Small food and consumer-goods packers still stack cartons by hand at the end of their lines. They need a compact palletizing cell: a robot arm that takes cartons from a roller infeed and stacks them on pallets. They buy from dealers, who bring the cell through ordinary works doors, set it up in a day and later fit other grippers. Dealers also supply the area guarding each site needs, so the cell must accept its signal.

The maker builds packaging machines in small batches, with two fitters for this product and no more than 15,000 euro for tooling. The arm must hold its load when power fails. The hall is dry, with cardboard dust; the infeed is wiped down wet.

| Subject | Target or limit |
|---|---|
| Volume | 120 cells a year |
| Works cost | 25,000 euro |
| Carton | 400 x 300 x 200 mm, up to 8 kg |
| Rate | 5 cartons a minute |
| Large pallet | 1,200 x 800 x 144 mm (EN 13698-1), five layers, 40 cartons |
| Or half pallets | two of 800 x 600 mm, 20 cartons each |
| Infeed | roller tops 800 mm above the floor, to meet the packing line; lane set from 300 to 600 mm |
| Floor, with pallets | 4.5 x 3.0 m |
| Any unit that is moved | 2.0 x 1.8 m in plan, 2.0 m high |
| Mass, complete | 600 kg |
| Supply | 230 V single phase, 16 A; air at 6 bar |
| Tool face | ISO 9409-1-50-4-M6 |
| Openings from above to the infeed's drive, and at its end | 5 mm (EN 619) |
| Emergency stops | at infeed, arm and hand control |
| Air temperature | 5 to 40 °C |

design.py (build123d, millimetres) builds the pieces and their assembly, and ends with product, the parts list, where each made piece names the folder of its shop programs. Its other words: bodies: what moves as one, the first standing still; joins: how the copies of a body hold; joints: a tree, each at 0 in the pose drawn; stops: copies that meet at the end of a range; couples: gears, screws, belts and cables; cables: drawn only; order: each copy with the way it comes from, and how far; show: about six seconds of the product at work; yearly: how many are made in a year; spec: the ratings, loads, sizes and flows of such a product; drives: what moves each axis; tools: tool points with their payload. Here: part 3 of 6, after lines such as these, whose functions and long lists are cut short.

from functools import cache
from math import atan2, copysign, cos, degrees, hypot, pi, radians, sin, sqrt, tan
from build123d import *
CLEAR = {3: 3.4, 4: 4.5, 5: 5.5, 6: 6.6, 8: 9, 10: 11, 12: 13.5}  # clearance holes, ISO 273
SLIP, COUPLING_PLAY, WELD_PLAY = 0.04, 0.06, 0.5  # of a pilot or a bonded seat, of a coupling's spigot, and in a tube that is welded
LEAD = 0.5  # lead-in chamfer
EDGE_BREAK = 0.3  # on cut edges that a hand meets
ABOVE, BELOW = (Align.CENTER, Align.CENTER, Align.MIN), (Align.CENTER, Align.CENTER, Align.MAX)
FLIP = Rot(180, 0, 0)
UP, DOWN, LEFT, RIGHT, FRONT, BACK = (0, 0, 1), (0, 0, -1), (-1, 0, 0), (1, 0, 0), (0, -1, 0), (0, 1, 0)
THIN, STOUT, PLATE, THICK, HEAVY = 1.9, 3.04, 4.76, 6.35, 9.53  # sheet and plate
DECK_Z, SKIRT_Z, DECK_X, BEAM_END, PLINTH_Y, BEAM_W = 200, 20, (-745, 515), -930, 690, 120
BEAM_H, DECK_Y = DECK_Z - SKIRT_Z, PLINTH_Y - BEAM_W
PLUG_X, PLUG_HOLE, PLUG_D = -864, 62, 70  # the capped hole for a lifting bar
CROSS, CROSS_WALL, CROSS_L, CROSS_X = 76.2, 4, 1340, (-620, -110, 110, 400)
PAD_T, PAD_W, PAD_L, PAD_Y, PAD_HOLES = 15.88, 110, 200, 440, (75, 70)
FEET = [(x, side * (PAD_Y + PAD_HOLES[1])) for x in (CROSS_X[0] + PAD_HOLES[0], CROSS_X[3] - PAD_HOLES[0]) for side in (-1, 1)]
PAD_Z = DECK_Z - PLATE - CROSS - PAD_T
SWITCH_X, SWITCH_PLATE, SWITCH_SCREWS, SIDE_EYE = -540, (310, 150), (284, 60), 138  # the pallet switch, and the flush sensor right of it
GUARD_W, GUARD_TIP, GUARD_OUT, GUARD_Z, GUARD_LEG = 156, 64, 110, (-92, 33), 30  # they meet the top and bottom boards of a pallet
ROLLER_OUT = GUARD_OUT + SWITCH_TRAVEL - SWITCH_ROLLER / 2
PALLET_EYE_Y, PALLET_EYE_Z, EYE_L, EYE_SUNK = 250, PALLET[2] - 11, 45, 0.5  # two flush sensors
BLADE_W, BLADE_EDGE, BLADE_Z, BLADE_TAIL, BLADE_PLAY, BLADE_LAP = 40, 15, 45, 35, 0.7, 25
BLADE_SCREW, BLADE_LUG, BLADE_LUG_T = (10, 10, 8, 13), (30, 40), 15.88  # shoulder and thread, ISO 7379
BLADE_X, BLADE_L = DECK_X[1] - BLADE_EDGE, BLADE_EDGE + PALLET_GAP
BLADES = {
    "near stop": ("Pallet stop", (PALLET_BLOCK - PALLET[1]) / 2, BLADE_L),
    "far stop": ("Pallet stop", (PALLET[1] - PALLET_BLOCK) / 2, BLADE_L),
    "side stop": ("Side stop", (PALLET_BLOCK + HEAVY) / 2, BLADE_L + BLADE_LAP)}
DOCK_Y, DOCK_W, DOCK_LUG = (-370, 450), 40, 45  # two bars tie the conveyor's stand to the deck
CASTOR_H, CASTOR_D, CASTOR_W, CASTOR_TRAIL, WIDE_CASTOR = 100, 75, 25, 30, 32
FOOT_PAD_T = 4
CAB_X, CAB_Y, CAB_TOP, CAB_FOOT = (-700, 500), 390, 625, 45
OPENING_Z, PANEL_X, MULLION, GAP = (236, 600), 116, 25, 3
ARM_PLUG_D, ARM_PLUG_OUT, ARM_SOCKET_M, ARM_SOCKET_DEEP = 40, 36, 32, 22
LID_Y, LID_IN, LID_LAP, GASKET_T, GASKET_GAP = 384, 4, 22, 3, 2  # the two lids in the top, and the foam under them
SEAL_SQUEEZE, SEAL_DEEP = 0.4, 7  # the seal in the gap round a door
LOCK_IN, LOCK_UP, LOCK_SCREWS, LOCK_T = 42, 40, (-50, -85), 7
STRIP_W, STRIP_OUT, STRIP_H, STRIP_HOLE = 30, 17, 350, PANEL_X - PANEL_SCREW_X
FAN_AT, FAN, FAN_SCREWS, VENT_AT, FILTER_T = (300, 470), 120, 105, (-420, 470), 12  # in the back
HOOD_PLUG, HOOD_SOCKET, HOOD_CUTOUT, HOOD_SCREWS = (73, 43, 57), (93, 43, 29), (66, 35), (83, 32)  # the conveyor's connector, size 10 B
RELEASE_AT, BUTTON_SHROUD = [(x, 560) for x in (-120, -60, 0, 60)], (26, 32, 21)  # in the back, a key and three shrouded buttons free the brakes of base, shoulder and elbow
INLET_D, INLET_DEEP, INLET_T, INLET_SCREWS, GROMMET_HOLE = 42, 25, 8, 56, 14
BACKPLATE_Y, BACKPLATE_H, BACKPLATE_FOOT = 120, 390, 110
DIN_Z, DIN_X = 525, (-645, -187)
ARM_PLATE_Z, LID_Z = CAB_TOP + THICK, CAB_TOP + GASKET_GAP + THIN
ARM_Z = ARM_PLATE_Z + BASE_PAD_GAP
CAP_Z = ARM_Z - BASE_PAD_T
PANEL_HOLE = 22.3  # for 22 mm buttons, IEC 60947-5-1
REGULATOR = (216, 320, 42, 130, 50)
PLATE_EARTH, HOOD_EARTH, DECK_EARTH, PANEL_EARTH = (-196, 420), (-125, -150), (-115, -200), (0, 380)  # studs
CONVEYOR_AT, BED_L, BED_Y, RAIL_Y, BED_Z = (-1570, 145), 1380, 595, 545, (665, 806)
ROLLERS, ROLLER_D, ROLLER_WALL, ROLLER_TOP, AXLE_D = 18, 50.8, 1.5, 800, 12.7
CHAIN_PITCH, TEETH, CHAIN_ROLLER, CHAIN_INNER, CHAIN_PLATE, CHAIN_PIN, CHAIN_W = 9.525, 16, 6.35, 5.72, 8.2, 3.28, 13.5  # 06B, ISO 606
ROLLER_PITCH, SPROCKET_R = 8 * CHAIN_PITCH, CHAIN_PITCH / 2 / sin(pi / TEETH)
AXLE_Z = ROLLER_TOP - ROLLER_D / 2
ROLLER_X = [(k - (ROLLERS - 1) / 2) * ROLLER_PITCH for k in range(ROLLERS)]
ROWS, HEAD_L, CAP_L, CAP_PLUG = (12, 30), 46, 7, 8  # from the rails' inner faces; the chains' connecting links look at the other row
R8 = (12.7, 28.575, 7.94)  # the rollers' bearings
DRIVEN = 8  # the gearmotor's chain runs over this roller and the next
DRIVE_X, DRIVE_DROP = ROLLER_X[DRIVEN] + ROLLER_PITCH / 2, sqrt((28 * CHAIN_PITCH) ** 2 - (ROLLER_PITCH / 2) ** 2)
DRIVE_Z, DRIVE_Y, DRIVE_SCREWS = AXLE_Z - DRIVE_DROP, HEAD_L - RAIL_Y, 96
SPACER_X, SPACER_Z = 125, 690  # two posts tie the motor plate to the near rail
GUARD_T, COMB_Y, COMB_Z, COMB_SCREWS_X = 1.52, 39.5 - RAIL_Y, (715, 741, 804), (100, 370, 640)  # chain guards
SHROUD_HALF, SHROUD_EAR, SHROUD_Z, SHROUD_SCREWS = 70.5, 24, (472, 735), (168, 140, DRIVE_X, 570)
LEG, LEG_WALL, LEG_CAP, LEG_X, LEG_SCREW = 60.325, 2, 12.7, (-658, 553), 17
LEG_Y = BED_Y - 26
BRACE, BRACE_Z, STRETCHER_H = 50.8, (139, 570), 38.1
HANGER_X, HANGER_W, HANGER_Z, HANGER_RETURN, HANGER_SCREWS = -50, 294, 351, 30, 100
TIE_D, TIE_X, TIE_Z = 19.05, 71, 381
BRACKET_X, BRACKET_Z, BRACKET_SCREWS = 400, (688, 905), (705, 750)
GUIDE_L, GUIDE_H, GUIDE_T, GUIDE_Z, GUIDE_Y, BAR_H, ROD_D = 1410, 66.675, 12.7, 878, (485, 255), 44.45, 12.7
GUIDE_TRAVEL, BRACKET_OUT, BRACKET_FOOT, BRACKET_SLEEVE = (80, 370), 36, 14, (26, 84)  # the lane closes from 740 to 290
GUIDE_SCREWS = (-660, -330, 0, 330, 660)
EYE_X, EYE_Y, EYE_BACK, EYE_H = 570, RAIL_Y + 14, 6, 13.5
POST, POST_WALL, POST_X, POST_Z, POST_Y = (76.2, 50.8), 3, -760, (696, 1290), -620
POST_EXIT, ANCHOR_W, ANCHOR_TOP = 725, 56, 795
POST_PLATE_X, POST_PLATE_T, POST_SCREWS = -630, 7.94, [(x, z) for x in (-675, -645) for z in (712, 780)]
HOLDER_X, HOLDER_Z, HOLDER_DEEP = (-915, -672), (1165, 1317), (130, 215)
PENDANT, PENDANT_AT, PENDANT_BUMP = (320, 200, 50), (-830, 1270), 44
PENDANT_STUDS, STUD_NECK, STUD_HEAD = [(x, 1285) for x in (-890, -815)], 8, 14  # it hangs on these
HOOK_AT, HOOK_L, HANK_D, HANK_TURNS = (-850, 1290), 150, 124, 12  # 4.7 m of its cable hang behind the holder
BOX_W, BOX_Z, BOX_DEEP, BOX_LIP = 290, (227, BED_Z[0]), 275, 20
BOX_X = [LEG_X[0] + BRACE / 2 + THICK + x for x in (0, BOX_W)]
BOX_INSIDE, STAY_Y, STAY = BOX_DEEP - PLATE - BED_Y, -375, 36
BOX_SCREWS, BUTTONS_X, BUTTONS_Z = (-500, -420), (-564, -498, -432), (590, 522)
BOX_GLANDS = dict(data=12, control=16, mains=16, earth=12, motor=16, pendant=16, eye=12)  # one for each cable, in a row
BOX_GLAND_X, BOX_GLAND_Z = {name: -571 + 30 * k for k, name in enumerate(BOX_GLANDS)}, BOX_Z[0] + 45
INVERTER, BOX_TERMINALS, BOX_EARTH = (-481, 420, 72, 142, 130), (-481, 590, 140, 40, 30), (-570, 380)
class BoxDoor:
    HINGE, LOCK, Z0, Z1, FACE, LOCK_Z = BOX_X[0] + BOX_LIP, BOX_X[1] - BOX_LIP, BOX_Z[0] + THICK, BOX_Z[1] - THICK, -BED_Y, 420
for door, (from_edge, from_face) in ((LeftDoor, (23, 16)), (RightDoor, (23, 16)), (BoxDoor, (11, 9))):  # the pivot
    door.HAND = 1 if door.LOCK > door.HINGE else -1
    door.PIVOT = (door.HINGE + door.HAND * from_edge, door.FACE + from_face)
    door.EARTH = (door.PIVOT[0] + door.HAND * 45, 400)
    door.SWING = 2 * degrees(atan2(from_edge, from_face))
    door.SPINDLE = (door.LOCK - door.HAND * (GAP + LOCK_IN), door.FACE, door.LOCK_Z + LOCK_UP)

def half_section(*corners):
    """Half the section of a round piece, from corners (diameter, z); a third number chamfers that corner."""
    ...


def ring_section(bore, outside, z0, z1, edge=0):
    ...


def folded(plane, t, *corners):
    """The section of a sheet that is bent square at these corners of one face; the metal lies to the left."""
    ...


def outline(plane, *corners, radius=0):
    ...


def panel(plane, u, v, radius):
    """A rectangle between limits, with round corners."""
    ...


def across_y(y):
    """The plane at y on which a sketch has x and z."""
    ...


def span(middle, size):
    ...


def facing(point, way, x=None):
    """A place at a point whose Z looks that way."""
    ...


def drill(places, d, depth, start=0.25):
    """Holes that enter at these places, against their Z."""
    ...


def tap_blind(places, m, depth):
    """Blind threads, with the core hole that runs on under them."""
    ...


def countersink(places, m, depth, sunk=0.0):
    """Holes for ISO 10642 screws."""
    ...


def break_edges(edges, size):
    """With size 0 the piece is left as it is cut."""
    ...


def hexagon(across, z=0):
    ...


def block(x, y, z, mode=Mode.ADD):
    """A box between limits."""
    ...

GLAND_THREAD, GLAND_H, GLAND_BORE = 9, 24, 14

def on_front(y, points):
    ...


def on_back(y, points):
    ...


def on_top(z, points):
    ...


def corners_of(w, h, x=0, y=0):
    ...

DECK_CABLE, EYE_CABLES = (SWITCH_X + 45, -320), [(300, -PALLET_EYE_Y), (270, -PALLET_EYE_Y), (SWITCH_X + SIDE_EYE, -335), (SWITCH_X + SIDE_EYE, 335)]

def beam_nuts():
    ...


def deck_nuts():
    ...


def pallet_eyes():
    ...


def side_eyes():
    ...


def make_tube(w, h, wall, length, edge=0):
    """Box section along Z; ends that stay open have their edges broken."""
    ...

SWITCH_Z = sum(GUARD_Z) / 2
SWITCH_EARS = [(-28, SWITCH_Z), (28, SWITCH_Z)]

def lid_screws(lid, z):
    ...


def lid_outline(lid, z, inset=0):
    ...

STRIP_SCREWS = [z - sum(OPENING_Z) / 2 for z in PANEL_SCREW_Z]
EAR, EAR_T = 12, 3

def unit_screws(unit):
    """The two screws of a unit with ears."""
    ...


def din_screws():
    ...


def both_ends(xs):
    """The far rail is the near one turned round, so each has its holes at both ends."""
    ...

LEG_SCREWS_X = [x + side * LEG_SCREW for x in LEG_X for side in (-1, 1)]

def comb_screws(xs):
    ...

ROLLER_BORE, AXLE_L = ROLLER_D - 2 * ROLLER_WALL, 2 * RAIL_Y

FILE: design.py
def make_bar(d, length, m, depth, ends=2):
    """Bright bar along Z, tapped at its ends."""
    with BuildPart() as bar:
        Cylinder(d / 2, length, align=ABOVE)
        tap_blind([FLIP, Pos(0, 0, length)][:ends], m, depth)
    return bar.part


def make_axle():
    return make_bar(AXLE_D, AXLE_L, 6, 15)


def make_tie_rod():
    return make_bar(TIE_D, 2 * (BED_Y - STOUT), 10, 20)


def make_spacer():
    """Welded on the motor plate and screwed to the rail, so that the near hanger can come off"""
    return make_bar(TIE_D, HEAD_L, 8, 16, 1)


def rod_length(k):
    """Of the near guide's rods (0), or the far one's."""
    return BED_Y + BRACKET_OUT + GUIDE_TRAVEL[k] - GUIDE_Y[k] - GUIDE_T - THICK


def make_guide_rod(k):
    """Its tail behind the bracket is as long as the guide's travel"""
    return make_bar(ROD_D, rod_length(k), 6, 13)


def make_hook():
    """Welded behind the holder"""
    return make_bar(ROD_D, HOOK_L, 6, 13, 1)


def make_hanger(edge=EDGE_BREAK):
    """The plate under each side of the bed; the near one guards the drive chain."""
    top, half = BED_Z[0], HANGER_W / 2
    with BuildPart() as hanger:
        section = folded(Plane.XY.offset(HANGER_Z), STOUT, (-half, HANGER_RETURN), (-half, 0), (half, 0), (half, HANGER_RETURN))
        extrude(section, top - 12 - HANGER_Z, dir=UP)
        break_edges(hanger.edges().group_by(Axis.Z)[0] + hanger.edges().filter_by(Axis.Z).group_by(Axis.Y)[-1], edge)
        extrude(folded(Plane.YZ, STOUT, (36, top), (0, top), (0, top - 12)), half - 10, both=True)
        drill(on_top(top, [(side * HANGER_SCREWS, BED_Y - LEG_Y - 6) for side in (-1, 1)]), CLEAR[6], STOUT)
        drill(on_front(0, [(side * TIE_X, TIE_Z) for side in (-1, 1)]), CLEAR[10], STOUT)
    return hanger.part


def make_motor_plate(edge=EDGE_BREAK):
    """Welded on the tie rods; the slots let the chain be tightened"""
    with BuildPart() as plate:
        extrude(panel(across_y(DRIVE_Y), (HANGER_X - 100, SPACER_X + 20), (TIE_Z - 25, SHROUD_Z[1]), 10), THICK, dir=BACK)
        break_edges(plate.faces().filter_by(Plane.XZ).edges(), edge)
        drill(on_front(DRIVE_Y, corners_of(*SHROUD_SCREWS)), 4, THICK)
        drill(on_front(DRIVE_Y, [(HANGER_X + side * TIE_X, TIE_Z) for side in (-1, 1)]), TIE_D + 0.35, THICK)
        with BuildSketch(across_y(DRIVE_Y)):
            with Locations(*corners_of(DRIVE_SCREWS, DRIVE_SCREWS, DRIVE_X, DRIVE_Z)):
                SlotCenterToCenter(8, CLEAR[8], rotation=90)
            with Locations((DRIVE_X, DRIVE_Z)):
                SlotCenterToCenter(8, 40, rotation=90)
        extrude(amount=THICK, dir=BACK, mode=Mode.SUBTRACT)
    return plate.part


def make_drive_lip():
    """Stitch welded along the motor plate's top edge, between the drive guard's sides; it rises to the chain guard's edge and shuts the way to the drive chain, but for almost 6 mm round its ends"""
    with BuildPart() as lip:
        block(span(DRIVE_X, 2 * SHROUD_HALF - 1), (DRIVE_Y - STOUT, DRIVE_Y), (COMB_Z[0], COMB_Z[1] + 4))
    return lip.part


def make_chain_guard(side, edge=EDGE_BREAK):
    """Closes the roller chains in from below, inside and at the end, in two lengths"""
    end, split = side * (BED_L / 2 - 6), DRIVE_X + SHROUD_HALF + 3
    flap = [(end, COMB_Y), (end + side * 3.5, COMB_Y), (end + side * 3.5, 1 - RAIL_Y)]
    with BuildPart() as guard:
        section = folded(Plane.YZ.offset(end), GUARD_T, (COMB_Y, COMB_Z[2]), (COMB_Y, COMB_Z[1]), (-RAIL_Y, COMB_Z[1]), (-RAIL_Y, COMB_Z[0]))
        extrude(section, abs(end - split) - 0.3, dir=(-side, 0, 0))
        extrude(folded(Plane.XY.offset(COMB_Z[2]), GUARD_T, *flap[::side]), COMB_Z[2] - COMB_Z[1] - 4, dir=DOWN)
        with BuildSketch(across_y(COMB_Y)):
            with Locations(*[(x, AXLE_Z + ROLLER_D / 2) for x in ROLLER_X]):
                SlotCenterToCenter(ROLLER_D, HUB_D + 2, rotation=90)
        extrude(amount=GUARD_T, dir=BACK, mode=Mode.SUBTRACT)
        if side < 0:  # the drive chain passes
            block((2 * DRIVE_X - split, split), (-RAIL_Y, 0), (COMB_Z[0], COMB_Z[1] + 4), Mode.SUBTRACT)
        break_edges(guard.edges().group_by(Axis.Z)[0].group_by(Axis.Y)[-1], edge)
        break_edges(guard.edges().filter_by(Axis.Y).group_by(Axis.X)[0 if side < 0 else -1], edge)
        drill(on_back(GUARD_T - RAIL_Y, comb_screws([side * x for x in COMB_SCREWS_X])), CLEAR[6], GUARD_T)
    return guard.part


def make_drive_guard():
    """Over the drive chain, on the motor plate"""
    (x0, x1), (z0, z1), front = span(DRIVE_X, 2 * SHROUD_HALF), SHROUD_Z, 2 - RAIL_Y
    with BuildPart() as guard:
        section = folded(Plane.XY.offset(z0 + 5), GUARD_T, (x1 + SHROUD_EAR, DRIVE_Y), (x1, DRIVE_Y), (x1, front), (x0, front), (x0, DRIVE_Y), (x0 - SHROUD_EAR, DRIVE_Y))
        extrude(section, z1 - z0 - 5, dir=UP)
        extrude(folded(Plane.YZ.offset(DRIVE_X), GUARD_T, (DRIVE_Y - 9, z0), (front, z0), (front, z0 + 5)), SHROUD_HALF - 4, both=True)
        drill(on_front(DRIVE_Y - GUARD_T, corners_of(*SHROUD_SCREWS)), CLEAR[4], GUARD_T)
    return guard.part


def make_guide():
    """The green strip; y = 0 is its face."""
    with BuildPart() as guide:
        block(span(0, GUIDE_L), (-GUIDE_T, 0), span(0, GUIDE_H))
        drill(on_back(0, [(x, 0) for x in GUIDE_SCREWS]), 5, GUIDE_T)
    return guide.part


def make_guide_bar():
    with BuildPart() as bar:
        block(span(0, GUIDE_L), (-THICK, 0), span(0, BAR_H))
        drill(on_back(0, [(x, 0) for x in GUIDE_SCREWS]), CLEAR[5], THICK)
        countersink(on_back(0, [(x, 0) for x in both_ends([BRACKET_X])]), 6, THICK, 0.1)
    return bar.part


def post_exit():
    return on_back(POST[1] / 2, [(0, POST_EXIT - POST_Z[0])])


def make_post():
    with BuildPart() as post:
        add(make_tube(*POST, POST_WALL, POST_Z[1] - POST_Z[0], EDGE_BREAK))
        drill(post_exit(), GROMMET_HOLE, POST_WALL)  # the pendant's cable
    return post.part


def make_post_plate():
    with BuildPart() as plate:
        block((POST_X + POST[0] / 2, POST_PLATE_X), (-BED_Y - POST_PLATE_T, -BED_Y), (POST_Z[0], BED_Z[1] - 6))
        drill(on_front(-BED_Y - POST_PLATE_T, POST_SCREWS), CLEAR[8], POST_PLATE_T)
    return plate.part


ANCHOR_Y, ANCHOR_Z = STOUT - BED_Y, BED_Z[0] + STOUT + HEAVY


def anchor_screws():
    return on_top(ANCHOR_Z, [(x, -LEG_Y) for x in LEG_SCREWS_X[:2]])


def make_anchor_foot():
    """Lies in the rail, under the screws of the leg"""
    with BuildPart() as foot:
        block(span(LEG_X[0], ANCHOR_W), (ANCHOR_Y, 15 - LEG_Y), (ANCHOR_Z - HEAVY, ANCHOR_Z))
        drill(anchor_screws(), CLEAR[8], HEAVY)
    return foot.part


def make_anchor():
    """Welded on its foot behind the side cover; takes the post's screws"""
    with BuildPart() as anchor:
        block(span(LEG_X[0], ANCHOR_W), (ANCHOR_Y, ANCHOR_Y + HEAVY), (ANCHOR_Z, ANCHOR_TOP))
        drill(on_front(ANCHOR_Y, POST_SCREWS), 8, HEAVY)
    return anchor.part


def make_holder():
    """Welded on the post; the pendant hangs on its front, in two open slots."""
    (x0, x1), (z0, z1), y = HOLDER_X, HOLDER_Z, POST_Y - PLATE
    with BuildPart() as holder:
        extrude(folded(Plane.XY.offset(z0), PLATE, (x0, y + 40), (x0, y), (x1, y), (x1, y + HOLDER_DEEP[1])), z1 - z0, dir=UP)
        notch = outline(Plane.YZ.offset(x1), (y + HOLDER_DEEP[0], z0), (y + HOLDER_DEEP[1], z0), (y + HOLDER_DEEP[1], z1 - 60), (y + HOLDER_DEEP[0] + 15, z0 + 65))
        extrude(notch, PLATE, dir=LEFT, mode=Mode.SUBTRACT)
        half = STUD_NECK / 2 + 0.3
        for x, z in PENDANT_STUDS:
            extrude(outline(across_y(y), (x - half, z + 0.3), (x + half, z + 0.3), (x + half, z1 - 12), (x + half + 6, z1), (x - half - 6, z1), (x - half, z1 - 12)), PLATE, dir=BACK, mode=Mode.SUBTRACT)
            drill(on_front(y, [(x, z + 0.3)]), 2 * half, PLATE)
    return holder.part


BOX_MIDDLE = (sum(BOX_X) / 2, sum(BOX_Z) / 2)


def stay_screw(x):
    return facing((x, STAY_Y, BRACE_Z[1]), RIGHT, UP)


def make_box_side(hand, edge=EDGE_BREAK):
    """A side of the button box with its lip; hand is -1 for the left one."""
    x = BOX_MIDDLE[0] + hand * BOX_W / 2
    corners = [(x - hand * BOX_LIP, -BED_Y), (x, -BED_Y), (x, BOX_INSIDE)]
    with BuildPart() as side:
        extrude(folded(Plane.XY.offset(BOX_Z[0]), THIN, *corners[::hand]), BOX_Z[1] - BOX_Z[0], dir=UP)
        break_edges(side.edges().group_by(Axis.Z)[0], edge)
        if hand < 0:
            drill([stay_screw(x + THIN)], 7.5, THIN)
    return side.part


def make_box_stay():
    """Welded on the stand's upper brace; carries the back of the button box"""
    with BuildPart() as pad:
        block((BOX_X[0] - THICK, BOX_X[0]), span(STAY_Y, 2 * STAY), span(BRACE_Z[1], STAY))
        drill([stay_screw(BOX_X[0])], 6, THICK)
    return pad.part

BACK_STRIPS = BOX_W / 2 - THIN - STRIP_W + STRIP_OUT  # from the box's middle


def box_gland(name):
    return on_back(BOX_DEEP - BED_Y, [(BOX_GLAND_X[name], BOX_GLAND_Z)])[0]


def box_back_screws():
    return on_back(BOX_DEEP - BED_Y, [(BOX_MIDDLE[0] + side * (BACK_STRIPS - STRIP_HOLE), BOX_MIDDLE[1] + z) for side in (-1, 1) for z in STRIP_SCREWS])


def make_box_back(edge=EDGE_BREAK):
    """Carries inverter and terminals, and comes off with them"""
    with BuildPart() as back:
        y = BOX_DEEP - BED_Y
        extrude(panel(across_y(y), BOX_X, BOX_Z, 1), PLATE, dir=FRONT)
        break_edges(back.faces().filter_by(Plane.XZ).edges(), edge)
        drill(on_back(y, unit_screws(INVERTER) + unit_screws(BOX_TERMINALS)), 4, PLATE)
        drill(box_back_screws(), CLEAR[5], PLATE)
        for name, m in BOX_GLANDS.items():
            drill([box_gland(name)], m + 0.4, PLATE)
    return back.part


def box_screws(z):
    return [facing((x, -LEG_Y - 6, z), DOWN, RIGHT) for x in BOX_SCREWS]


def make_box_lid():
    """Top and bottom of the button box; each takes a pivot of the door. In the bottom, the screw holes drain it."""
    with BuildPart() as lid:
        extrude(panel(Plane.XY, (BOX_X[0] + THIN, BOX_X[1] - THIN), (THIN - BED_Y, BOX_INSIDE), THIN + 0.6), THICK, dir=UP)
        drill(on_top(THICK, [BoxDoor.PIVOT]), 6, THICK)
        countersink(box_screws(0), 6, THICK, 0.1)
    return lid.part


# ================================================================ bought units of plinth, cabinet and conveyor
@cache
def make_castor_fork(width, pedal):
    """Swivel castor 75, stem M12 x 25; the wheel trails toward +X."""
    axle, half = CASTOR_D / 2 - CASTOR_H, width / 2 + 2
    with BuildPart() as fork:
        revolve(half_section((0, 25), (12, 25, 1), (12, 0), (44, 0, 1), (44, -6), (40, -7), (44, -8), (44, -18), (0, -18)), Axis.Z)
        for y in (-half - 2.5, half):
            extrude(outline(across_y(y), (-13, -16), (30, -16), (CASTOR_TRAIL + 14, axle - 10), (CASTOR_TRAIL - 8, axle - 14), radius=4), 2.5, dir=BACK)
        if pedal:
            extrude(outline(across_y(-half), (10, -15), (55, -15), (79, -27), (78, -30), (54, -18), (10, -18)), 2 * half, dir=BACK)
        with Locations(facing((CASTOR_TRAIL, 0, axle), BACK)):
            Cylinder(4, 2 * half + 12)
    return fork.part


@cache
def make_castor_wheel(width):
    with BuildPart() as wheel:
        w = width / 2
        revolve(half_section((8.1, -w - 1.9), (18, -w - 1.9), (22, -5), (52, -5), (56, -w), (CASTOR_D, -w, 4), (CASTOR_D, w, 4), (56, w), (52, 5), (22, 5), (18, w + 1.9), (8.1, w + 1.9)), Axis.Z)
    return wheel.part


def make_foot():
    """Levelling foot M16 x 100, base 80, with a hexagon socket in its top; Z = 0 lies on its rubber pad."""
    with BuildPart() as foot:
        revolve(half_section((0, 0), (80, 0), (80, 5), (30, 20), (20, 20), (20, 26), (16, 26), (16, 135, 1), (0, 135)), Axis.Z)
        extrude(hexagon(24, 26), 9)
        extrude(hexagon(8, 135), -8, mode=Mode.SUBTRACT)
    return foot.part


def make_hole_plug(size, head, high):
    with BuildPart() as plug:
        hole, barb = size - 0.2, size + 1
        revolve(half_section((0, high), (head, high, 2 * high / 3), (head, 0), (hole, 0), (hole, -PLATE - 0.1), (barb, -PLATE - 0.1), (hole - 2, -14), (hole - 4, -14), (hole - 3, 0), (0, 0)), Axis.Z)
        for turn in (0, 60, 120):
            with Locations((0, 0, -0.5)):
                Box(head, 3, 14, rotation=(0, 0, turn), align=BELOW, mode=Mode.SUBTRACT)
    return plug.part


def make_post_plug():
    """Closes the post round the pendant's cable; Z = 0 lies on the tube"""
    w, h = (size - 2 * POST_WALL for size in POST)
    with BuildPart() as plug:
        extrude(panel(Plane.XY, span(0, POST[0]), span(0, POST[1]), 2 * POST_WALL), 4, dir=UP)
        extrude(panel(Plane.XY, span(0, w), span(0, h), POST_WALL), 15, dir=DOWN)
        block(span(0, w - 5), span(0, h - 5), (-15, 0), Mode.SUBTRACT)
        Hole(4)
    return plug.part


def eared(w, h, d):
    """A unit's box with an ear at each side; Z = 0 lies on the plate."""
    block(span(0, w), span(0, h), (0, d))
    block(span(0, w + 2 * EAR), span(0, min(h, 24)), (0, EAR_T))
    drill(on_top(EAR_T, unit_screws((0, 0, w))), CLEAR[4], EAR_T)


def make_unit(unit, slots=0):
    """Supply, controller, resistor, valve, ejector or inverter, with its vents or fins"""
    w, h, d = unit[2:]
    with BuildPart() as case:
        eared(w, h, d)
        if slots:
            with Locations((0, 0, d)):
                with GridLocations(0, 0.8 * h / slots, 1, slots):
                    Box(0.7 * w, 0.35 * h / slots, 6, mode=Mode.SUBTRACT)
    return case.part


def make_regulator():
    """Filter-regulator with bowl, knob and gauge"""
    w, h, d = REGULATOR[2:]
    with BuildPart() as unit:
        eared(w, w, d)
        revolve(facing((0, 0, d / 2), BACK) * half_section((0, -0.6 * h), (20, -0.6 * h), (36, -0.5 * h), (36, 0), (28, 0), (28, 0.4 * h, 2), (0, 0.4 * h)), Axis((0, 0, d / 2), BACK))
        with Locations((0, 0, d)):
            Cylinder(19, 14, align=ABOVE)
    return unit.part


def make_din_rail():
    """35 x 7.5, EN 60715"""
    with BuildPart() as rail:
        section = outline(Plane.YZ, (-17.5, 7.5), (-17.5, 6.5), (-13.5, 6.5), (-13.5, 0), (13.5, 0), (13.5, 6.5), (17.5, 6.5), (17.5, 7.5), (12.5, 7.5), (12.5, 1), (-12.5, 1), (-12.5, 7.5))
        extrude(section, (DIN_X[1] - DIN_X[0]) / 2, both=True)
        drill(on_top(1, [(x - sum(DIN_X) / 2, 0) for x, z in din_screws()]), CLEAR[4], 1)
    return rail.part


def make_din_unit(size):
    """Switchgear that clips on the rail, with a terminal step above and below"""
    w, h, d = size
    with BuildPart() as unit:
        block(span(0, w), span(0, h), (3, 0.7 * d))
        block(span(0, w), span(0, 0.55 * h), (3, d))
        block(span(0, w), span(0, 34), (0, 7.5), Mode.SUBTRACT)
        block(span(0, w), span(0, 35), (6.5, 7.5), Mode.SUBTRACT)
        for y in ((16.5, 17.5), (-17.5, -16.5)):  # the two clips spring
            block(span(0, w), y, (7.5, 28), Mode.SUBTRACT)
        for y in ((18.7, 19.7), (-19.7, -18.7)):
            block(span(0, w), y, (0, 28), Mode.SUBTRACT)
        with Locations((0, 0, 0.7 * d)):
            with GridLocations(11, 0.78 * h, int(w / 11), 2):
                Hole(2.5, 5)
    return unit.part


def make_mains_inlet():
    """Appliance inlet, IEC 60309, 2P + E; Z = 0 lies on the wall"""
    with BuildPart() as inlet:
        extrude(panel(Plane.XY, span(0, 70), span(0, 70), 6), INLET_T, dir=UP)
        revolve(half_section((0, -INLET_DEEP), (INLET_D, -INLET_DEEP, 1), (INLET_D, INLET_T), (47.5, INLET_T), (47.5, 48, 1), (43.5, 48), (43.5, 11), (0, 11)), Axis.Z)
        with PolarLocations(8.75, 3, 270):
            Cylinder(2.5, 46, align=ABOVE)
        drill(on_top(INLET_T, corners_of(INLET_SCREWS, INLET_SCREWS)), CLEAR[4], INLET_T)
    return inlet.part


def make_arm_socket():
    """Takes supply, bus and vacuum through the middle panel; Z = 0 lies on the panel; its contacts are left undrawn"""
    with BuildPart() as socket:
        revolve(half_section((0, -ARM_SOCKET_DEEP), (ARM_SOCKET_M, -ARM_SOCKET_DEEP, 1), (ARM_SOCKET_M, 0), (ARM_PLUG_D, 0), (ARM_PLUG_D, 4, LEAD), (34, 4), (34, 16), (0, 16)), Axis.Z)
    return socket.part


def make_arm_plug():
    """On the conduit's end, with its knurled locking ring."""
    with BuildPart() as plug:
        revolve(half_section((34, 5), (ARM_PLUG_D, 5, 1), (ARM_PLUG_D, 20, 1), (32, 20), (26, ARM_PLUG_OUT), (0, ARM_PLUG_OUT), (0, 16), (34, 16)), Axis.Z)
        with Locations((0, 0, 5)):
            with PolarLocations(ARM_PLUG_D / 2 + 1, 12):
                Cylinder(2, 15, align=ABOVE, mode=Mode.SUBTRACT)
    return plug.part


def make_conveyor_socket():
    """Z = 0 lies on the wall"""
    (w, h, d), body = HOOD_SOCKET, HOOD_PLUG[0]
    with BuildPart() as socket:
        extrude(panel(Plane.XY, span(0, w), span(0, h), 4), 5, dir=UP)
        extrude(panel(Plane.XY, span(0, body), span(0, h), 4), d, dir=UP)
        extrude(panel(Plane.XY, span(0, HOOD_CUTOUT[0] - 2), span(0, HOOD_CUTOUT[1] - 2), 2), 10, dir=DOWN)
        drill(on_top(5, corners_of(*HOOD_SCREWS)), CLEAR[4], 5)
    return socket.part


def make_conveyor_plug():
    """With the M32 gland whose four-hole insert grips its cables, and the two levers that hold it on"""
    (w, h, d), z = HOOD_PLUG, HOOD_SOCKET[2]
    with BuildPart() as plug:
        extrude(panel(Plane.XY.offset(z), span(0, w), span(0, h), 4), d, dir=UP)
        revolve(ring_section(0, 38, z + d, z + d + GLAND_H, 2), Axis.Z)
        for side in (-1, 1):
            block(span(0, 30), (side * h / 2, side * (h / 2 + 3)), (z - 15, z + 15))
    return plug.part


def make_guard_socket():
    """M12 socket for a scanner or a light curtain, with a body thread M20; Z = 0 lies on the wall"""
    with BuildPart() as socket:
        extrude(hexagon(24), 4)
        revolve(half_section((0, -GLAND_THREAD), (20, -GLAND_THREAD, LEAD), (20, 0), (15, 0), (15, 13, LEAD), (12, 13), (12, 5), (0, 5)), Axis.Z)
    return socket.part


def make_pallet_eye():
    """Threaded barrel M18 x 1; Z = 0 is its lens."""
    with BuildPart() as eye:
        revolve(ring_section(0, 18, -EYE_L, 0, LEAD), Axis.Z)
    return eye.part


def make_lid_gasket(lid):
    """Four lengths of foam strip, drawn as one"""
    with BuildPart() as gasket:
        extrude(lid_outline(lid, CAB_TOP), GASKET_T, dir=UP)
        extrude(lid_outline(lid, CAB_TOP, LID_LAP), GASKET_T, dir=UP, mode=Mode.SUBTRACT)
        drill(lid_screws(lid, CAB_TOP + GASKET_T), CLEAR[4], GASKET_T)
    return gasket.part


def make_seal(x, z, y, pivot=None):
    """Four lengths of rubber strip on the edges of a door or panel, in the gap of its opening; drawn as one"""
    inner, outer = [[(min(v) + by, max(v) - by) for v in (x, z)] for by in (GAP, -SEAL_SQUEEZE)]
    with BuildPart() as seal:
        extrude(panel(across_y(y), *outer, 2), THIN, dir=BACK)
        if pivot:  # it lies on the door's flanges, but for the pivots
            block(inner[0], (y, y + SEAL_DEEP), outer[1])
            drill([Pos(*pivot, z[1] + 1)], 8.4, GAP + 1)
            drill([Pos(*pivot, z[0] + GAP)], 16.4, GAP + 1)
        block(inner[0], (y, y + SEAL_DEEP), inner[1], Mode.SUBTRACT)
    return seal.part


def make_door_seal(door):
    return make_seal((door.HINGE, door.LOCK), (door.Z0, door.Z1), door.FACE, door.PIVOT)


TAG_T, TAG_REACH, STUD_FLANGE = 0.8, 20, 1.2


@cache
def make_weld_stud():
    """Earthing stud M5 x 12 with a wide flange for the tag; Z = 0 lies on the sheet"""
    with BuildPart() as stud:
        revolve(half_section((0, 0), (13, 0), (13, STUD_FLANGE), (5, STUD_FLANGE), (5, 12, LEAD), (0, 12)), Axis.Z)
    return stud.part


@cache
def make_earth_nut():
    """ISO 7040 M5, with its nylon collar."""
    with BuildPart() as nut:
        extrude(hexagon(8), 4.7)
        revolve(half_section((0, 4.7), (7.5, 4.7), (6.4, 6.2), (0, 6.2)), Axis.Z)
        Hole(2.5)
    return nut.part


@cache
def make_earth_tag():
    """Ring terminal M5; the wire comes from +Y"""
    with BuildPart() as tag:
        Cylinder(5, TAG_T, align=ABOVE)
        block(span(0, 4), (0, TAG_REACH), (0, TAG_T))
        with Locations(facing((0, TAG_REACH, 3), BACK)):
            Cylinder(2.8, 11, align=BELOW)
        Hole(2.65)
    return tag.part


def make_air_filter():
    """On the outside, where its mat can be changed; Z = 0 lies on the wall"""
    with BuildPart() as frame:
        extrude(panel(Plane.XY, span(0, FAN), span(0, FAN), 6), FILTER_T, dir=UP)
        drill([Pos(0, 0, FILTER_T)], FAN - 6, 3)
        drill(on_top(FILTER_T, corners_of(FAN_SCREWS, FAN_SCREWS)), CLEAR[4], FILTER_T)
    return frame.part


def make_fan():
    """Fan 120 x 25; Z = 0 lies on the wall"""
    with BuildPart() as fan:
        extrude(panel(Plane.XY, span(0, FAN), span(0, FAN), 6), 25, dir=UP)
        drill([Pos(0, 0, 25)], FAN - 6, 25)
        Cylinder(22, 22, align=ABOVE)
        with PolarLocations(38, 7):
            Box(40, 3, 3, align=ABOVE)
        drill(on_top(25, corners_of(FAN_SCREWS, FAN_SCREWS)), 4, 25)
    return fan.part


@cache
def make_button(head=23, rise=13):
    """A 22 mm operator: bezel, head and threaded barrel."""
    stalk = [(29.5, 11, 1), (head, 11)] if head < 29 else [(29.5, 11, 1), (20, 11), (20, rise - 15), (head, rise - 15, 1)]
    with BuildPart() as button:
        revolve(half_section((0, -14), (22, -14, LEAD), (22, 0), (29.5, 0), *stalk, (head, rise, 1 if head < 29 else 7), (0, rise)), Axis.Z)
    return button.part


def make_release_button():
    """Its head lies 8 down in a shroud, where only a fingertip reaches it"""
    bore, outside, high = BUTTON_SHROUD
    with BuildPart() as button:
        add(make_button())
        revolve(ring_section(bore, outside, 0, high, 1), Axis.Z)
    return button.part


def make_key_switch():
    """Drawn with its key pulled out"""
    with BuildPart() as switch:
        add(make_button(20, 20))
        block(span(0, 2), span(0, 9), (8, 20), Mode.SUBTRACT)
    return switch.part


@cache
def make_contact_block():
    """An operator's fixing ring with its contacts; Z = 0 lies on the panel's back."""
    with BuildPart() as contacts:
        Cylinder(14.5, 15, align=BELOW)
        block((-15, 15), (-19, 19), (-45, -15))
        drill([Pos()], 22, 14)
    return contacts.part


LEGEND_T = 1


def make_legend():
    with BuildPart() as legend:
        extrude(panel(Plane.XY, (-16, 16), (-16, 38), 2), LEGEND_T, dir=UP)
        Hole(PANEL_HOLE / 2)
    return legend.part


def make_main_switch():
    with BuildPart() as knob:
        revolve(half_section((0, -14), (22, -14, LEAD), (22, 0), (32, 0), (32, 10, 2), (0, 10)), Axis.Z)
        block((-4, 4), (-15, 15), (10, 26))
    return knob.part


TONGUE_Z, TONGUE_T, LOCK_PIN, LOCK_PIN_AT = THIN + THICK + 0.6, 4, 3, 9  # the tongue clears a welded and painted strip
HANDLE_Z, CYLINDER_D, CYLINDER_L, CYLINDER_AT = LOCK_T + 7.1, 13, 5, -78  # the handle's face, and the key cylinder in it


def make_lock_plate():
    """Swing-handle lock; Z = 0 lies on the door, and the spindle is the origin."""
    with BuildPart() as plate:
        extrude(panel(Plane.XY, (-15, 15), span(-LOCK_UP, 124), 6), LOCK_T, dir=UP)
        Cylinder(11, TONGUE_Z - 0.2, align=BELOW)
        Hole(6.05)
        with BuildSketch(Plane.XY.offset(LOCK_T)):  # a quarter turn for the handle's pin
            with BuildLine(mode=Mode.PRIVATE):
                arc = CenterArc((0, 0), LOCK_PIN_AT, 90, 90)
            SlotArc(arc, LOCK_PIN + 0.06)
        extrude(amount=-4, mode=Mode.SUBTRACT)
        drill([facing((0, at, 0), DOWN) for at in LOCK_SCREWS], 4, LOCK_T - 1)
    return plate.part


def make_lock_handle():
    with BuildPart() as handle:
        extrude(panel(Plane.XY.offset(LOCK_T + 0.1), (-9, 9), (-92, 12), 6), 7, dir=UP)
        with Locations((0, 0, LOCK_T + 0.1)):
            Cylinder(6, LOCK_T + 0.1 + TONGUE_Z, align=BELOW)
            with Locations((0, LOCK_PIN_AT)):
                Cylinder(LOCK_PIN / 2, 3.5, align=BELOW)
        block((-4, 4), (-4, 4), (-TONGUE_Z - TONGUE_T + 0.3, -TONGUE_Z))
        drill([facing((0, 0, -TONGUE_Z - TONGUE_T), DOWN)], 5, 12)
        drill([Pos(0, CYLINDER_AT, HANDLE_Z)], CYLINDER_D, CYLINDER_L)
    return handle.part


def make_lock_cylinder():
    """Z = 0 is the handle's face."""
    with BuildPart() as cylinder:
        revolve(ring_section(0, CYLINDER_D, -CYLINDER_L, 1, LEAD), Axis.Z)
        block(span(0, 1.5), span(0, 7), (-3, 1), Mode.SUBTRACT)
    return cylinder.part


def make_lock_tongue():
    with BuildPart() as tongue:
        extrude(panel(Plane.XY.offset(-TONGUE_Z), (-10, LOCK_IN), (-10, 10), 6), TONGUE_T, dir=DOWN)
        chamfer(tongue.faces().sort_by(Axis.Z)[-1].edges(), 1.5)
        block((-4.05, 4.05), (-4.05, 4.05), (-20, 0), Mode.SUBTRACT)
    return tongue.part


def make_pivot_screw():
    """Stepped screw, shoulder 8 x 6, thread M6 x 6; Z = 0 is its shoulder."""
    with BuildPart() as screw:
        revolve(half_section((0, -6), (6, -6, LEAD), (6, 0), (8, 0), (8, 6), (13, 6), (13, 11.5, LEAD), (0, 11.5)), Axis.Z)
        extrude(hexagon(4, 11.5), -3, mode=Mode.SUBTRACT)
    return screw.part


def make_shoulder_screw():
    """ISO 7379; Z = 0 is its shoulder."""
    d, length, m, thread = BLADE_SCREW
    with BuildPart() as screw:
        revolve(half_section((0, -thread), (m, -thread, LEAD), (m, 0), (d, 0), (d, length), (16, length), (16, length + 7, LEAD), (0, length + 7)), Axis.Z)
        extrude(hexagon(5, length + 7), -4, mode=Mode.SUBTRACT)
    return screw.part


def make_pallet_switch():
    """Limit switch with a roller plunger; Z = 0 lies on its plate."""
    with BuildPart() as switch:
        block((-20, 20), (-32, 32), (0, 52))
        block((-35, 35), (-12, 12), (0, 7))
        drill(on_top(7, [(x, 0) for x, z in SWITCH_EARS]), CLEAR[5], 7)
        with Locations((0, 0, 52)):
            Cylinder(11, ROLLER_OUT - 32 - 52, align=ABOVE)
        block((-12, 12), (-30, 30), (ROLLER_OUT - 32, ROLLER_OUT + 12))
        block((-13, 13), (-25.2, 25.2), (ROLLER_OUT - 26, ROLLER_OUT + 13), Mode.SUBTRACT)
        with Locations(facing((0, 0, ROLLER_OUT), BACK)):
            Cylinder(4, 56)
    return switch.part


def tooth_gaps(z):
    """The gaps of a 06B sprocket, one of them toward +Y."""
    seat = CHAIN_ROLLER / 2 + 0.1
    with BuildSketch(Plane.XY.offset(z)) as gaps:
        with PolarLocations(SPROCKET_R, TEETH, 90):
            Circle(seat)
            Polygon((-1.2, -3), (4, -5.6), (4, 5.6), (-1.2, 3), align=None)
    return gaps.sketch


TOOTH_W, TIP_D, HUB_D = 5.2, 2 * SPROCKET_R + 4, 37


def make_sprocket_head():
    """Twin sprocket with a bearing seat, welded in the roller's near end"""
    rows = [c for z in ROWS for c in ((HUB_D, z - TOOTH_W / 2), (TIP_D, z - TOOTH_W / 2), (TIP_D, z + TOOTH_W / 2), (HUB_D, z + TOOTH_W / 2))]
    with BuildPart() as head:
        revolve(half_section(
            (R8[1] - 0.01, 3, LEAD), (HUB_D, 3), *rows, (HUB_D, HEAD_L - 4), (ROLLER_D, HEAD_L - 4), (ROLLER_D, HEAD_L), (ROLLER_BORE - WELD_PLAY, HEAD_L), (ROLLER_BORE - WELD_PLAY, HEAD_L + CAP_PLUG, LEAD),
            (24, HEAD_L + CAP_PLUG), (24, 3 + R8[2]), (R8[1] - 0.01, 3 + R8[2])), Axis.Z)
        for z in ROWS:
            extrude(tooth_gaps(z), TOOTH_W / 2, both=True, mode=Mode.SUBTRACT)
    return head.part


DRIVE_SHAFT, DRIVE_KEY, SET_SCREW_Z, DRIVE_HUB_END = 18, 6, 24, 32


def make_drive_sprocket():
    """Keyed, with a set screw"""
    z = ROWS[DRIVEN % 2]
    with BuildPart() as sprocket:
        revolve(half_section((DRIVE_SHAFT + 0.02, z - TOOTH_W / 2), (TIP_D, z - TOOTH_W / 2), (TIP_D, z + TOOTH_W / 2), (HUB_D, z + TOOTH_W / 2), (HUB_D, DRIVE_HUB_END), (DRIVE_SHAFT + 0.02, DRIVE_HUB_END)), Axis.Z)
        extrude(tooth_gaps(z), TOOTH_W / 2, both=True, mode=Mode.SUBTRACT)
        block((0, DRIVE_SHAFT / 2 + 2.8), span(0, DRIVE_KEY + 0.02), (0, 40), Mode.SUBTRACT)
        drill([facing((-HUB_D / 2, 0, SET_SCREW_Z), LEFT)], 6, HUB_D / 2)
    return sprocket.part


def chain_pins(wheels):
    """The pins of a taut chain round wheels that are listed anticlockwise; the first lies on top of the first wheel."""
    centres, pins, link = [Vector(*w) for w in wheels], [], 0
    ways = [(b - a).normalized() for a, b in zip(centres, centres[1:] + centres[:1])]
    for k, centre in enumerate(centres):
        start = atan2(-ways[k - 1].X, ways[k - 1].Y) if k else pi / 2
        wrap = (atan2(-ways[k].X, ways[k].Y) - start) % (2 * pi) * TEETH / (2 * pi)
        run = (centres[(k + 1) % len(centres)] - centre).length / CHAIN_PITCH
        while link < wrap + run - 1e-6:
            angle = start + min(link, wrap) * 2 * pi / TEETH
            pins.append(centre + Vector(cos(angle), sin(angle)) * SPROCKET_R + ways[k] * CHAIN_PITCH * max(link - wrap, 0))
            link += 1
        link -= wrap + run
    return pins


SHORT_LOOP = [(0, 0), (ROLLER_PITCH, 0)]
DRIVE_LOOP = [(0, 0), (ROLLER_PITCH / 2, -DRIVE_DROP), (ROLLER_PITCH, 0)]


def make_chain(wheels):
    """Roller chain 06B with straight side plates"""
    centres = [Vector(*w) for w in wheels]
    ways = [(b - a).normalized() for a, b in zip(centres, centres[1:] + centres[:1])]
    with BuildPart() as chain:
        with BuildSketch(Plane.XY.offset(CHAIN_INNER / 2)):
            for radius, mode in ((SPROCKET_R + CHAIN_PLATE / 2, Mode.ADD), (SPROCKET_R - CHAIN_PLATE / 2, Mode.SUBTRACT)):
                out = [Vector(w.Y, -w.X) * radius for w in ways]
                with BuildLine():
                    for k, centre in enumerate(centres):
                        TangentArc(centre + out[k - 1], centre + out[k], tangent=ways[k - 1])
                        Line(centre + out[k], centres[(k + 1) % len(centres)] + out[k])
                make_face(mode=mode)
        extrude(amount=2.4, dir=UP)
        mirror(about=Plane.XY)
        with Locations(*chain_pins(wheels)):
            Cylinder(CHAIN_ROLLER / 2, CHAIN_INNER)
            Cylinder(CHAIN_PIN / 2, CHAIN_W)
    return chain.part


def make_gearmotor():
    """Flanged helical gearmotor; Z = 0 is its face"""
    with BuildPart() as motor:
        extrude(panel(Plane.XY, span(0, 124), span(0, 124), 14), 110, dir=UP)
        revolve(half_section((0, 110), (126, 110), (126, 270), (134, 270), (134, 330, 12), (0, 330)), Axis.Z)
        block((-40, 40), (55, 100), (140, 220))
        drill([FLIP], DRIVE_SHAFT + 0.2, 60)
        drill([facing((*at, 0), DOWN) for at in corners_of(DRIVE_SCREWS, DRIVE_SCREWS)], 8, 18)
    return motor.part


def make_gearmotor_shaft():
    with BuildPart() as shaft:
        revolve(ring_section(0, DRIVE_SHAFT, 6, HEAD_L + THICK + 59.9), Axis.Z)
        block((0, DRIVE_SHAFT / 2 + 2.5), span(0, DRIVE_KEY), (8, DRIVE_HUB_END - 1))
    return shaft.part


def make_set_screw():
    with BuildPart() as screw:
        revolve(half_section((0, -8), (6, -8, 1), (6, 0), (0, 0)), Axis.Z)
        extrude(hexagon(3), -3, mode=Mode.SUBTRACT)
    return screw.part


def make_guide_bracket():
    """y = 0 lies on the bed's side. Its long sleeve keeps the rod from cocking"""
    z0, z1 = BRACKET_Z
    with BuildPart() as bracket:
        side = outline(Plane.YZ, (0, z0), (0, z1), (-BRACKET_OUT, z1), (-BRACKET_OUT - 8, z0 + 110), (-BRACKET_FOOT, z0), radius=3)
        extrude(side, 20, both=True)
        block((-13, 13), (-60, -BRACKET_FOOT), (z0, z0 + 160), Mode.SUBTRACT)
        block((-20, 20), (-60, -BRACKET_OUT), (GUIDE_Z - 15, z1), Mode.SUBTRACT)  # a flat seat for the rod's stop
        drill(on_front(-BRACKET_FOOT, [(0, z) for z in BRACKET_SCREWS]), CLEAR[6], BRACKET_FOOT)
        with Locations(*on_back(-BRACKET_OUT, [(0, GUIDE_Z)])):
            Cylinder(BRACKET_SLEEVE[0] / 2, BRACKET_OUT + BRACKET_SLEEVE[1], align=ABOVE)
        drill(on_back(BRACKET_SLEEVE[1], [(0, GUIDE_Z)]), ROD_D + 0.2, BRACKET_SLEEVE[1] + 60)
        drill([Pos(0, -BRACKET_OUT / 2, z1)], 8, z1 - GUIDE_Z)
    return bracket.part


def make_clamp_knob():
    """Star knob M8; Z = 0 is the tip of its stud."""
    with BuildPart() as knob:
        revolve(half_section((0, 0), (8, 0, 1), (8, 25), (16, 25), (16, 36), (40, 40), (40, 52, 4), (0, 52)), Axis.Z)
        with Locations((0, 0, 52)):
            with PolarLocations(22, 6):
                Hole(6, 16)
    return knob.part


def make_photo_eye():
    with BuildPart() as eye:
        block((-16, 16), (-EYE_BACK, EYE_Y - RAIL_Y), (0, EYE_H))
        drill(on_top(EYE_H, [(-10, 0), (10, 0)]), CLEAR[3], EYE_H)
    return eye.part


SCREEN, SCREEN_AT, PENDANT_STOP, PENDANT_KEY, PENDANT_LAMPS = (182, 134), (-5, 2), (121, 102), (85, 102), [(-27, 83), (5, 83)]
KEYS = [(x, 14 + 22 * k) for x in (-126, 112, 138) for k in range(-4, 3)]
KEYPAD = [(-140, -112), (98, 151)]


def pendant_studs():
    return [facing((x - PENDANT_AT[0], z - PENDANT_AT[1], 0), DOWN) for x, z in PENDANT_STUDS]


def make_pendant():
    """Teach pendant; Z = 0 is its back."""
    w, h, d = PENDANT[0] / 2, PENDANT[1] / 2, PENDANT[2]
    with BuildPart() as case:
        extrude(outline(Plane.XY, (-w, -h), (w, -h), (w, h + PENDANT_BUMP), (w - 95, h + PENDANT_BUMP), (w - 145, h), (-w + 6, h), radius=14), d, dir=UP)
        chamfer(case.faces().sort_by(Axis.Z)[-1].edges(), 5)
        block(span(SCREEN_AT[0], SCREEN[0]), span(SCREEN_AT[1], SCREEN[1]), (d - 5, d), Mode.SUBTRACT)
        for x in KEYPAD:
            block(x, (-87, 71), (d - 2, d), Mode.SUBTRACT)
        drill([Pos(*PENDANT_STOP, d)], 22, 14)
        with Locations((*PENDANT_KEY, d)):  # the key that chooses teaching
            Cylinder(11, 6, align=ABOVE)
            Box(2.5, 16, 20, align=ABOVE)
        with Locations(*[(*at, d) for at in PENDANT_LAMPS]):
            Box(14, 7, 1.5, align=ABOVE)
        extrude(panel(Plane.XY, (-145, -120), (-45, 45), 8), 10, dir=DOWN)  # the three-position enabling switch
        for place in pendant_studs():
            with Locations(place):
                Cylinder(STUD_NECK / 2, PLATE + 0.3, align=ABOVE)
            with Locations(place * Pos(0, 0, PLATE + 0.3)):
                Cylinder(STUD_HEAD / 2, 3, align=ABOVE)
    return case.part


def make_screen():
    with BuildPart() as screen:
        block(span(SCREEN_AT[0], SCREEN[0]), span(SCREEN_AT[1], SCREEN[1]), (PENDANT[2] - 5, PENDANT[2] - 3))
    return screen.part


def make_keypad(x):
    d = PENDANT[2]
    with BuildPart() as keypad:
        block(x, (-87, 71), (d - 2, d - 1))
        with Locations(*[(u, v, d - 1) for u, v in KEYS if x[0] < u < x[1]]):
            Box(18, 15, 2.5, align=ABOVE)
    return keypad.part


# ================================================================ where each copy stands, on which body, and in what order it goes in
# The screws of reducers and couplings are of class 12.9 and 10.9. Screws in the arm, the rollers, the drive and the door pivots go in with medium threadlocker; rim screws and pipe threads with thread sealant.
# Castors, levelling feet, clamp knobs, buttons and pallet switches move, but are listed with the body that carries them
AT, BODIES, JOINS, STEPS = {}, {"cell": []}, [], [[]]
JOINTS, COUPLES, DRIVES, STOPS = [], [], [], []


def xyz(vector):
    return [round(v, 5) for v in Vector(vector)]


def spot(frame, *point):
    return xyz((frame * Pos(*point)).position)


def heading(frame, way=UP):
    return xyz((frame * Pos(*way)).position - frame.position)


def lay(piece, body, *places):
    """Gives a piece more copies, and returns their names."""
    first = len(AT.setdefault(piece, [])) + 1
    AT[piece] += places
    names = [f"{piece}-{first + k}" for k in range(len(places))]
    BODIES.setdefault(body, []).extend(names)
    return names


def put(names, way=None, travel=60, **how):
    STEPS[-1].append({"put": names, **({"from": xyz(way), "travel": travel} if way else {}), **how})


def fit(piece, body, place, way=None, travel=60, **joins):
    """One copy, in a step of its own; weld=..., glue=... and the like name what it is joined to."""
    name, = lay(piece, body, place)
    put([name], way, travel)
    for how, others in joins.items():
        JOINS.extend([name, other, how] for other in ([others] if isinstance(others, str) else others))
    return name


def drive_in(piece, body, places, travel):
    """Copies that each go in along their own axis."""
    names = lay(piece, body, *places)
    for way in dict.fromkeys(tuple(heading(p)) for p in places):
        put([n for n, p in zip(names, places) if tuple(heading(p)) == way], way, travel)
    return names


def screws(kind, m, length, body, places, frame=Pos(), sunk=0.0):
    return drive_in(f"{kind} screw M{m}x{length}", body, [frame * p * Pos(0, 0, -sunk) for p in places], length + 1)


def fit_round(piece, body, place, *path):
    """One copy that is taken in round corners; the moves are listed from its place outward."""
    put(lay(piece, body, place), path=[xyz(move) for move in path if Vector(move).length > 0.01])


def begin():
    STEPS.append([])


def end(group):
    """Closes a group that is built aside."""
    steps = STEPS.pop()
    STEPS[0].append({"group": group, "steps": steps})
    return ["@" + group]


def fit_with_nuts(piece, place, sheet, holes, way=None, travel=60, weld=()):
    """A sheet that first gets a clinch nut behind each of these holes, which are listed by thread."""
    begin()
    name = fit(piece, "cell", place, weld=weld)
    for m, places in holes.items():
        nuts = drive_in(f"Clinch nut M{m}", "cell", [place * hole * Pos(0, 0, -sheet) * FLIP for hole in places], 2)
        JOINS.extend([nut, name, "press"] for nut in nuts)
    put(end(name), way, travel)
    return name


def earth_stud(place, sheet, body="cell"):
    """A stud, masked against the paint, with its tag and nut; the wire comes from its +Y."""
    fit("Weld stud", body, place, heading(place), weld=sheet)
    fit("Earth tag", body, place * Pos(0, 0, STUD_FLANGE), heading(place))
    fit("Earth nut", body, place * Pos(0, 0, STUD_FLANGE + TAG_T), heading(place))


def hinge(name, on, moves, frame, **more):
    JOINTS.append({"name": name, "type": "hinge", "on": on, "moves": moves, "at": xyz(frame.position), "axis": heading(frame), **more})


# ---------------------------------------------------------------- plinth
BEAM_AT = [Pos(0, -PLINTH_Y, SKIRT_Z + BEAM_H / 2), Pos(0, PLINTH_Y, SKIRT_Z + BEAM_H / 2) * FLIP]
SWITCH_AT = [Pos(SWITCH_X, side * PLINTH_Y, SKIRT_Z + BEAM_H / 2) * Rot(0, 0, 90 + 90 * side) for side in (-1, 1)]


DECK_STUD = Pos(*DECK_EARTH, DECK_Z)


def castor(kind, place):
    begin()
    fork, = lay(f"{kind} fork", "cell", place)
    put([fork, *lay(f"{kind} wheel", "cell", place * facing((CASTOR_TRAIL, 0, CASTOR_D / 2 - CASTOR_H), BACK))])
    put(end(fork), DOWN, 30)


def blade_pivot(y):
    """On the face of a blade's lug; Z looks toward the middle of the plinth."""
    return facing((BLADE_X, y + copysign(BLADE_SCREW[1] / 2, y), BLADE_Z), (0, -y, 0), RIGHT)


def lay_blades(deck):
    for body, (piece, y, _) in BLADES.items():
        pivot = Pos(BLADE_X, y, BLADE_Z)
        blade, = lay(piece, body, pivot)
        put([blade], path=[[-10, 0, 0], [0, 0, -DECK_Z]])
        fit_round("Shoulder screw", "cell", blade_pivot(y), Vector(heading(blade_pivot(y))) * 30, (0, 0, -60))
        hinge(body, "cell", body, pivot * facing((0, 0, 0), BACK), range=[0, 90], holds_by="hand")
        STOPS.extend({"joint": body, "at": at, "between": [blade, deck]} for at in (0, 90))

def lay_plinth():
    deck = fit_with_nuts("Deck", Pos(), PLATE, {6: deck_nuts()})
    tubes = [fit("Cross tube", "cell", facing((x, -CROSS_L / 2, DECK_Z - PLATE - CROSS / 2), BACK, RIGHT), DOWN, 110, weld=deck) for x in CROSS_X]
    for k, inward in ((0, 1), (3, -1)):
        for side in (-1, 1):
            up = inward * side
            fit("Pad", "cell", facing((CROSS_X[k], side * PAD_Y, PAD_Z + PAD_T * (up < 0)), (0, 0, up), (inward, 0, 0)), DOWN, 110, weld=tubes[k])
    for at, way in zip(BEAM_AT, (FRONT, BACK)):
        beam = fit_with_nuts("Beam", at, PLATE, {6: beam_nuts()}, way, 130, weld=[deck, *tubes])
        fit("Beam cheek", "cell", at, LEFT, 200, weld=beam)
        fit("Beam cap", "cell", at * Pos(BEAM_END, 0, 0), LEFT, weld=beam)
        fit("Beam cap", "cell", at * Pos(DECK_X[1] - PLATE, 0, 0), RIGHT, weld=beam)
    for _, y, _ in BLADES.values():
        fit("Stop lug", "cell", blade_pivot(y), DOWN, 80, weld=deck)
    for y in DOCK_Y:
        fit("Dock lug", "cell", Pos(0, y, 0), LEFT, weld=deck)
    column = fit("Column", "cell", Pos(0, 0, DECK_Z), UP, weld=deck)
    fit("Base pad", "cell", Pos(0, 0, ARM_Z), UP, weld=fit("Column cap", "cell", Pos(0, 0, CAP_Z), UP, weld=column))
    fit("Pad gasket", "cell", Pos(0, 0, CAP_Z), UP, glue="Column cap-1")
    earth_stud(DECK_STUD, deck)
    for x, y in FEET:
        castor("Plinth castor", Pos(x, y - copysign(2 * PAD_HOLES[1], y), PAD_Z))
        put(lay("Levelling foot", "cell", Pos(x, y, FOOT_PAD_T)) + lay("Foot pad", "cell", Pos(x, y)), DOWN, 40)
        fit("Foot nut", "cell", Pos(x, y, PAD_Z + PAD_T), UP, 90)
        fit("Deck plug", "cell", Pos(x, y, DECK_Z), UP, 20, snap=deck)
    lay_blades(deck)
    for eyes, proud in ((pallet_eyes(), 0), (side_eyes(), THICK)):
        for eye in eyes:
            fit("Pallet eye", "cell", eye * Pos(0, 0, proud - EYE_SUNK), heading(eye), 50)
            fit_round("Eye nut", "cell", eye * Pos(0, 0, -PLATE) * FLIP, Vector(heading(eye, DOWN)) * (BEAM_W + 10 if proud else EYE_L), (0, 0, -130))
    drive_in("Grommet", "cell", on_top(DECK_Z, EYE_CABLES), 10)
    for at, switch, way, piece in zip(BEAM_AT, SWITCH_AT, (FRONT, BACK), ("Switch plate", "Far switch plate")):
        fit("Hole plug", "cell", at * on_front(0, [(PLUG_X, 0)])[0], way, 20, snap=f"Beam-{1 + (way == BACK)}")
        fit("Grommet", "cell", at * on_front(0, [(DECK_CABLE[0], 0)])[0], way, 10)
        fit("Grommet", "cell", Pos(DECK_CABLE[0], -way[1] * DECK_CABLE[1], DECK_Z), UP, 10)
        begin()
        plate = fit(piece, "cell", switch)
        fit("Switch guard", "cell", switch * Pos(0, -THICK, GUARD_Z[1]), way, weld=plate)
        fit("Switch guard", "cell", switch * Pos(0, -THICK, GUARD_Z[0]) * Rot(0, 180, 0), way, weld=plate)
        seat = switch * on_front(-THICK, [(0, SWITCH_Z)])[0]
        put(lay("Pallet switch", "cell", seat) + lay("Switch roller", "cell", seat * facing((0, -25, ROLLER_OUT), BACK)), way, 160)
        screws("Cap", 5, 12, "cell", on_front(-THICK - 7, SWITCH_EARS), switch)
        put(end(plate), way)
        screws("Flat", 6, 16, "cell", on_front(-THICK, corners_of(*SWITCH_SCREWS)), switch, 0.1)


# ---------------------------------------------------------------- cabinet
def on_plate(unit, y=BACKPLATE_Y):
    return on_front(y, [unit[:2]])[0]


def on_rail(x):
    return on_front(BACKPLATE_Y, [(x, DIN_Z)])[0]


PLATE_STUD, HOOD_STUD, PANEL_STUD = on_plate(PLATE_EARTH), facing((*HOOD_EARTH, CAB_TOP - THIN), DOWN, FRONT), on_back(THIN - CAB_Y, [PANEL_EARTH])[0]


def lid_stud(lid):
    return facing((*lid.EARTH, LID_Z - THIN), DOWN, RIGHT)


def door_stud(door):
    return on_back(door.FACE + THIN, [door.EARTH])[0]
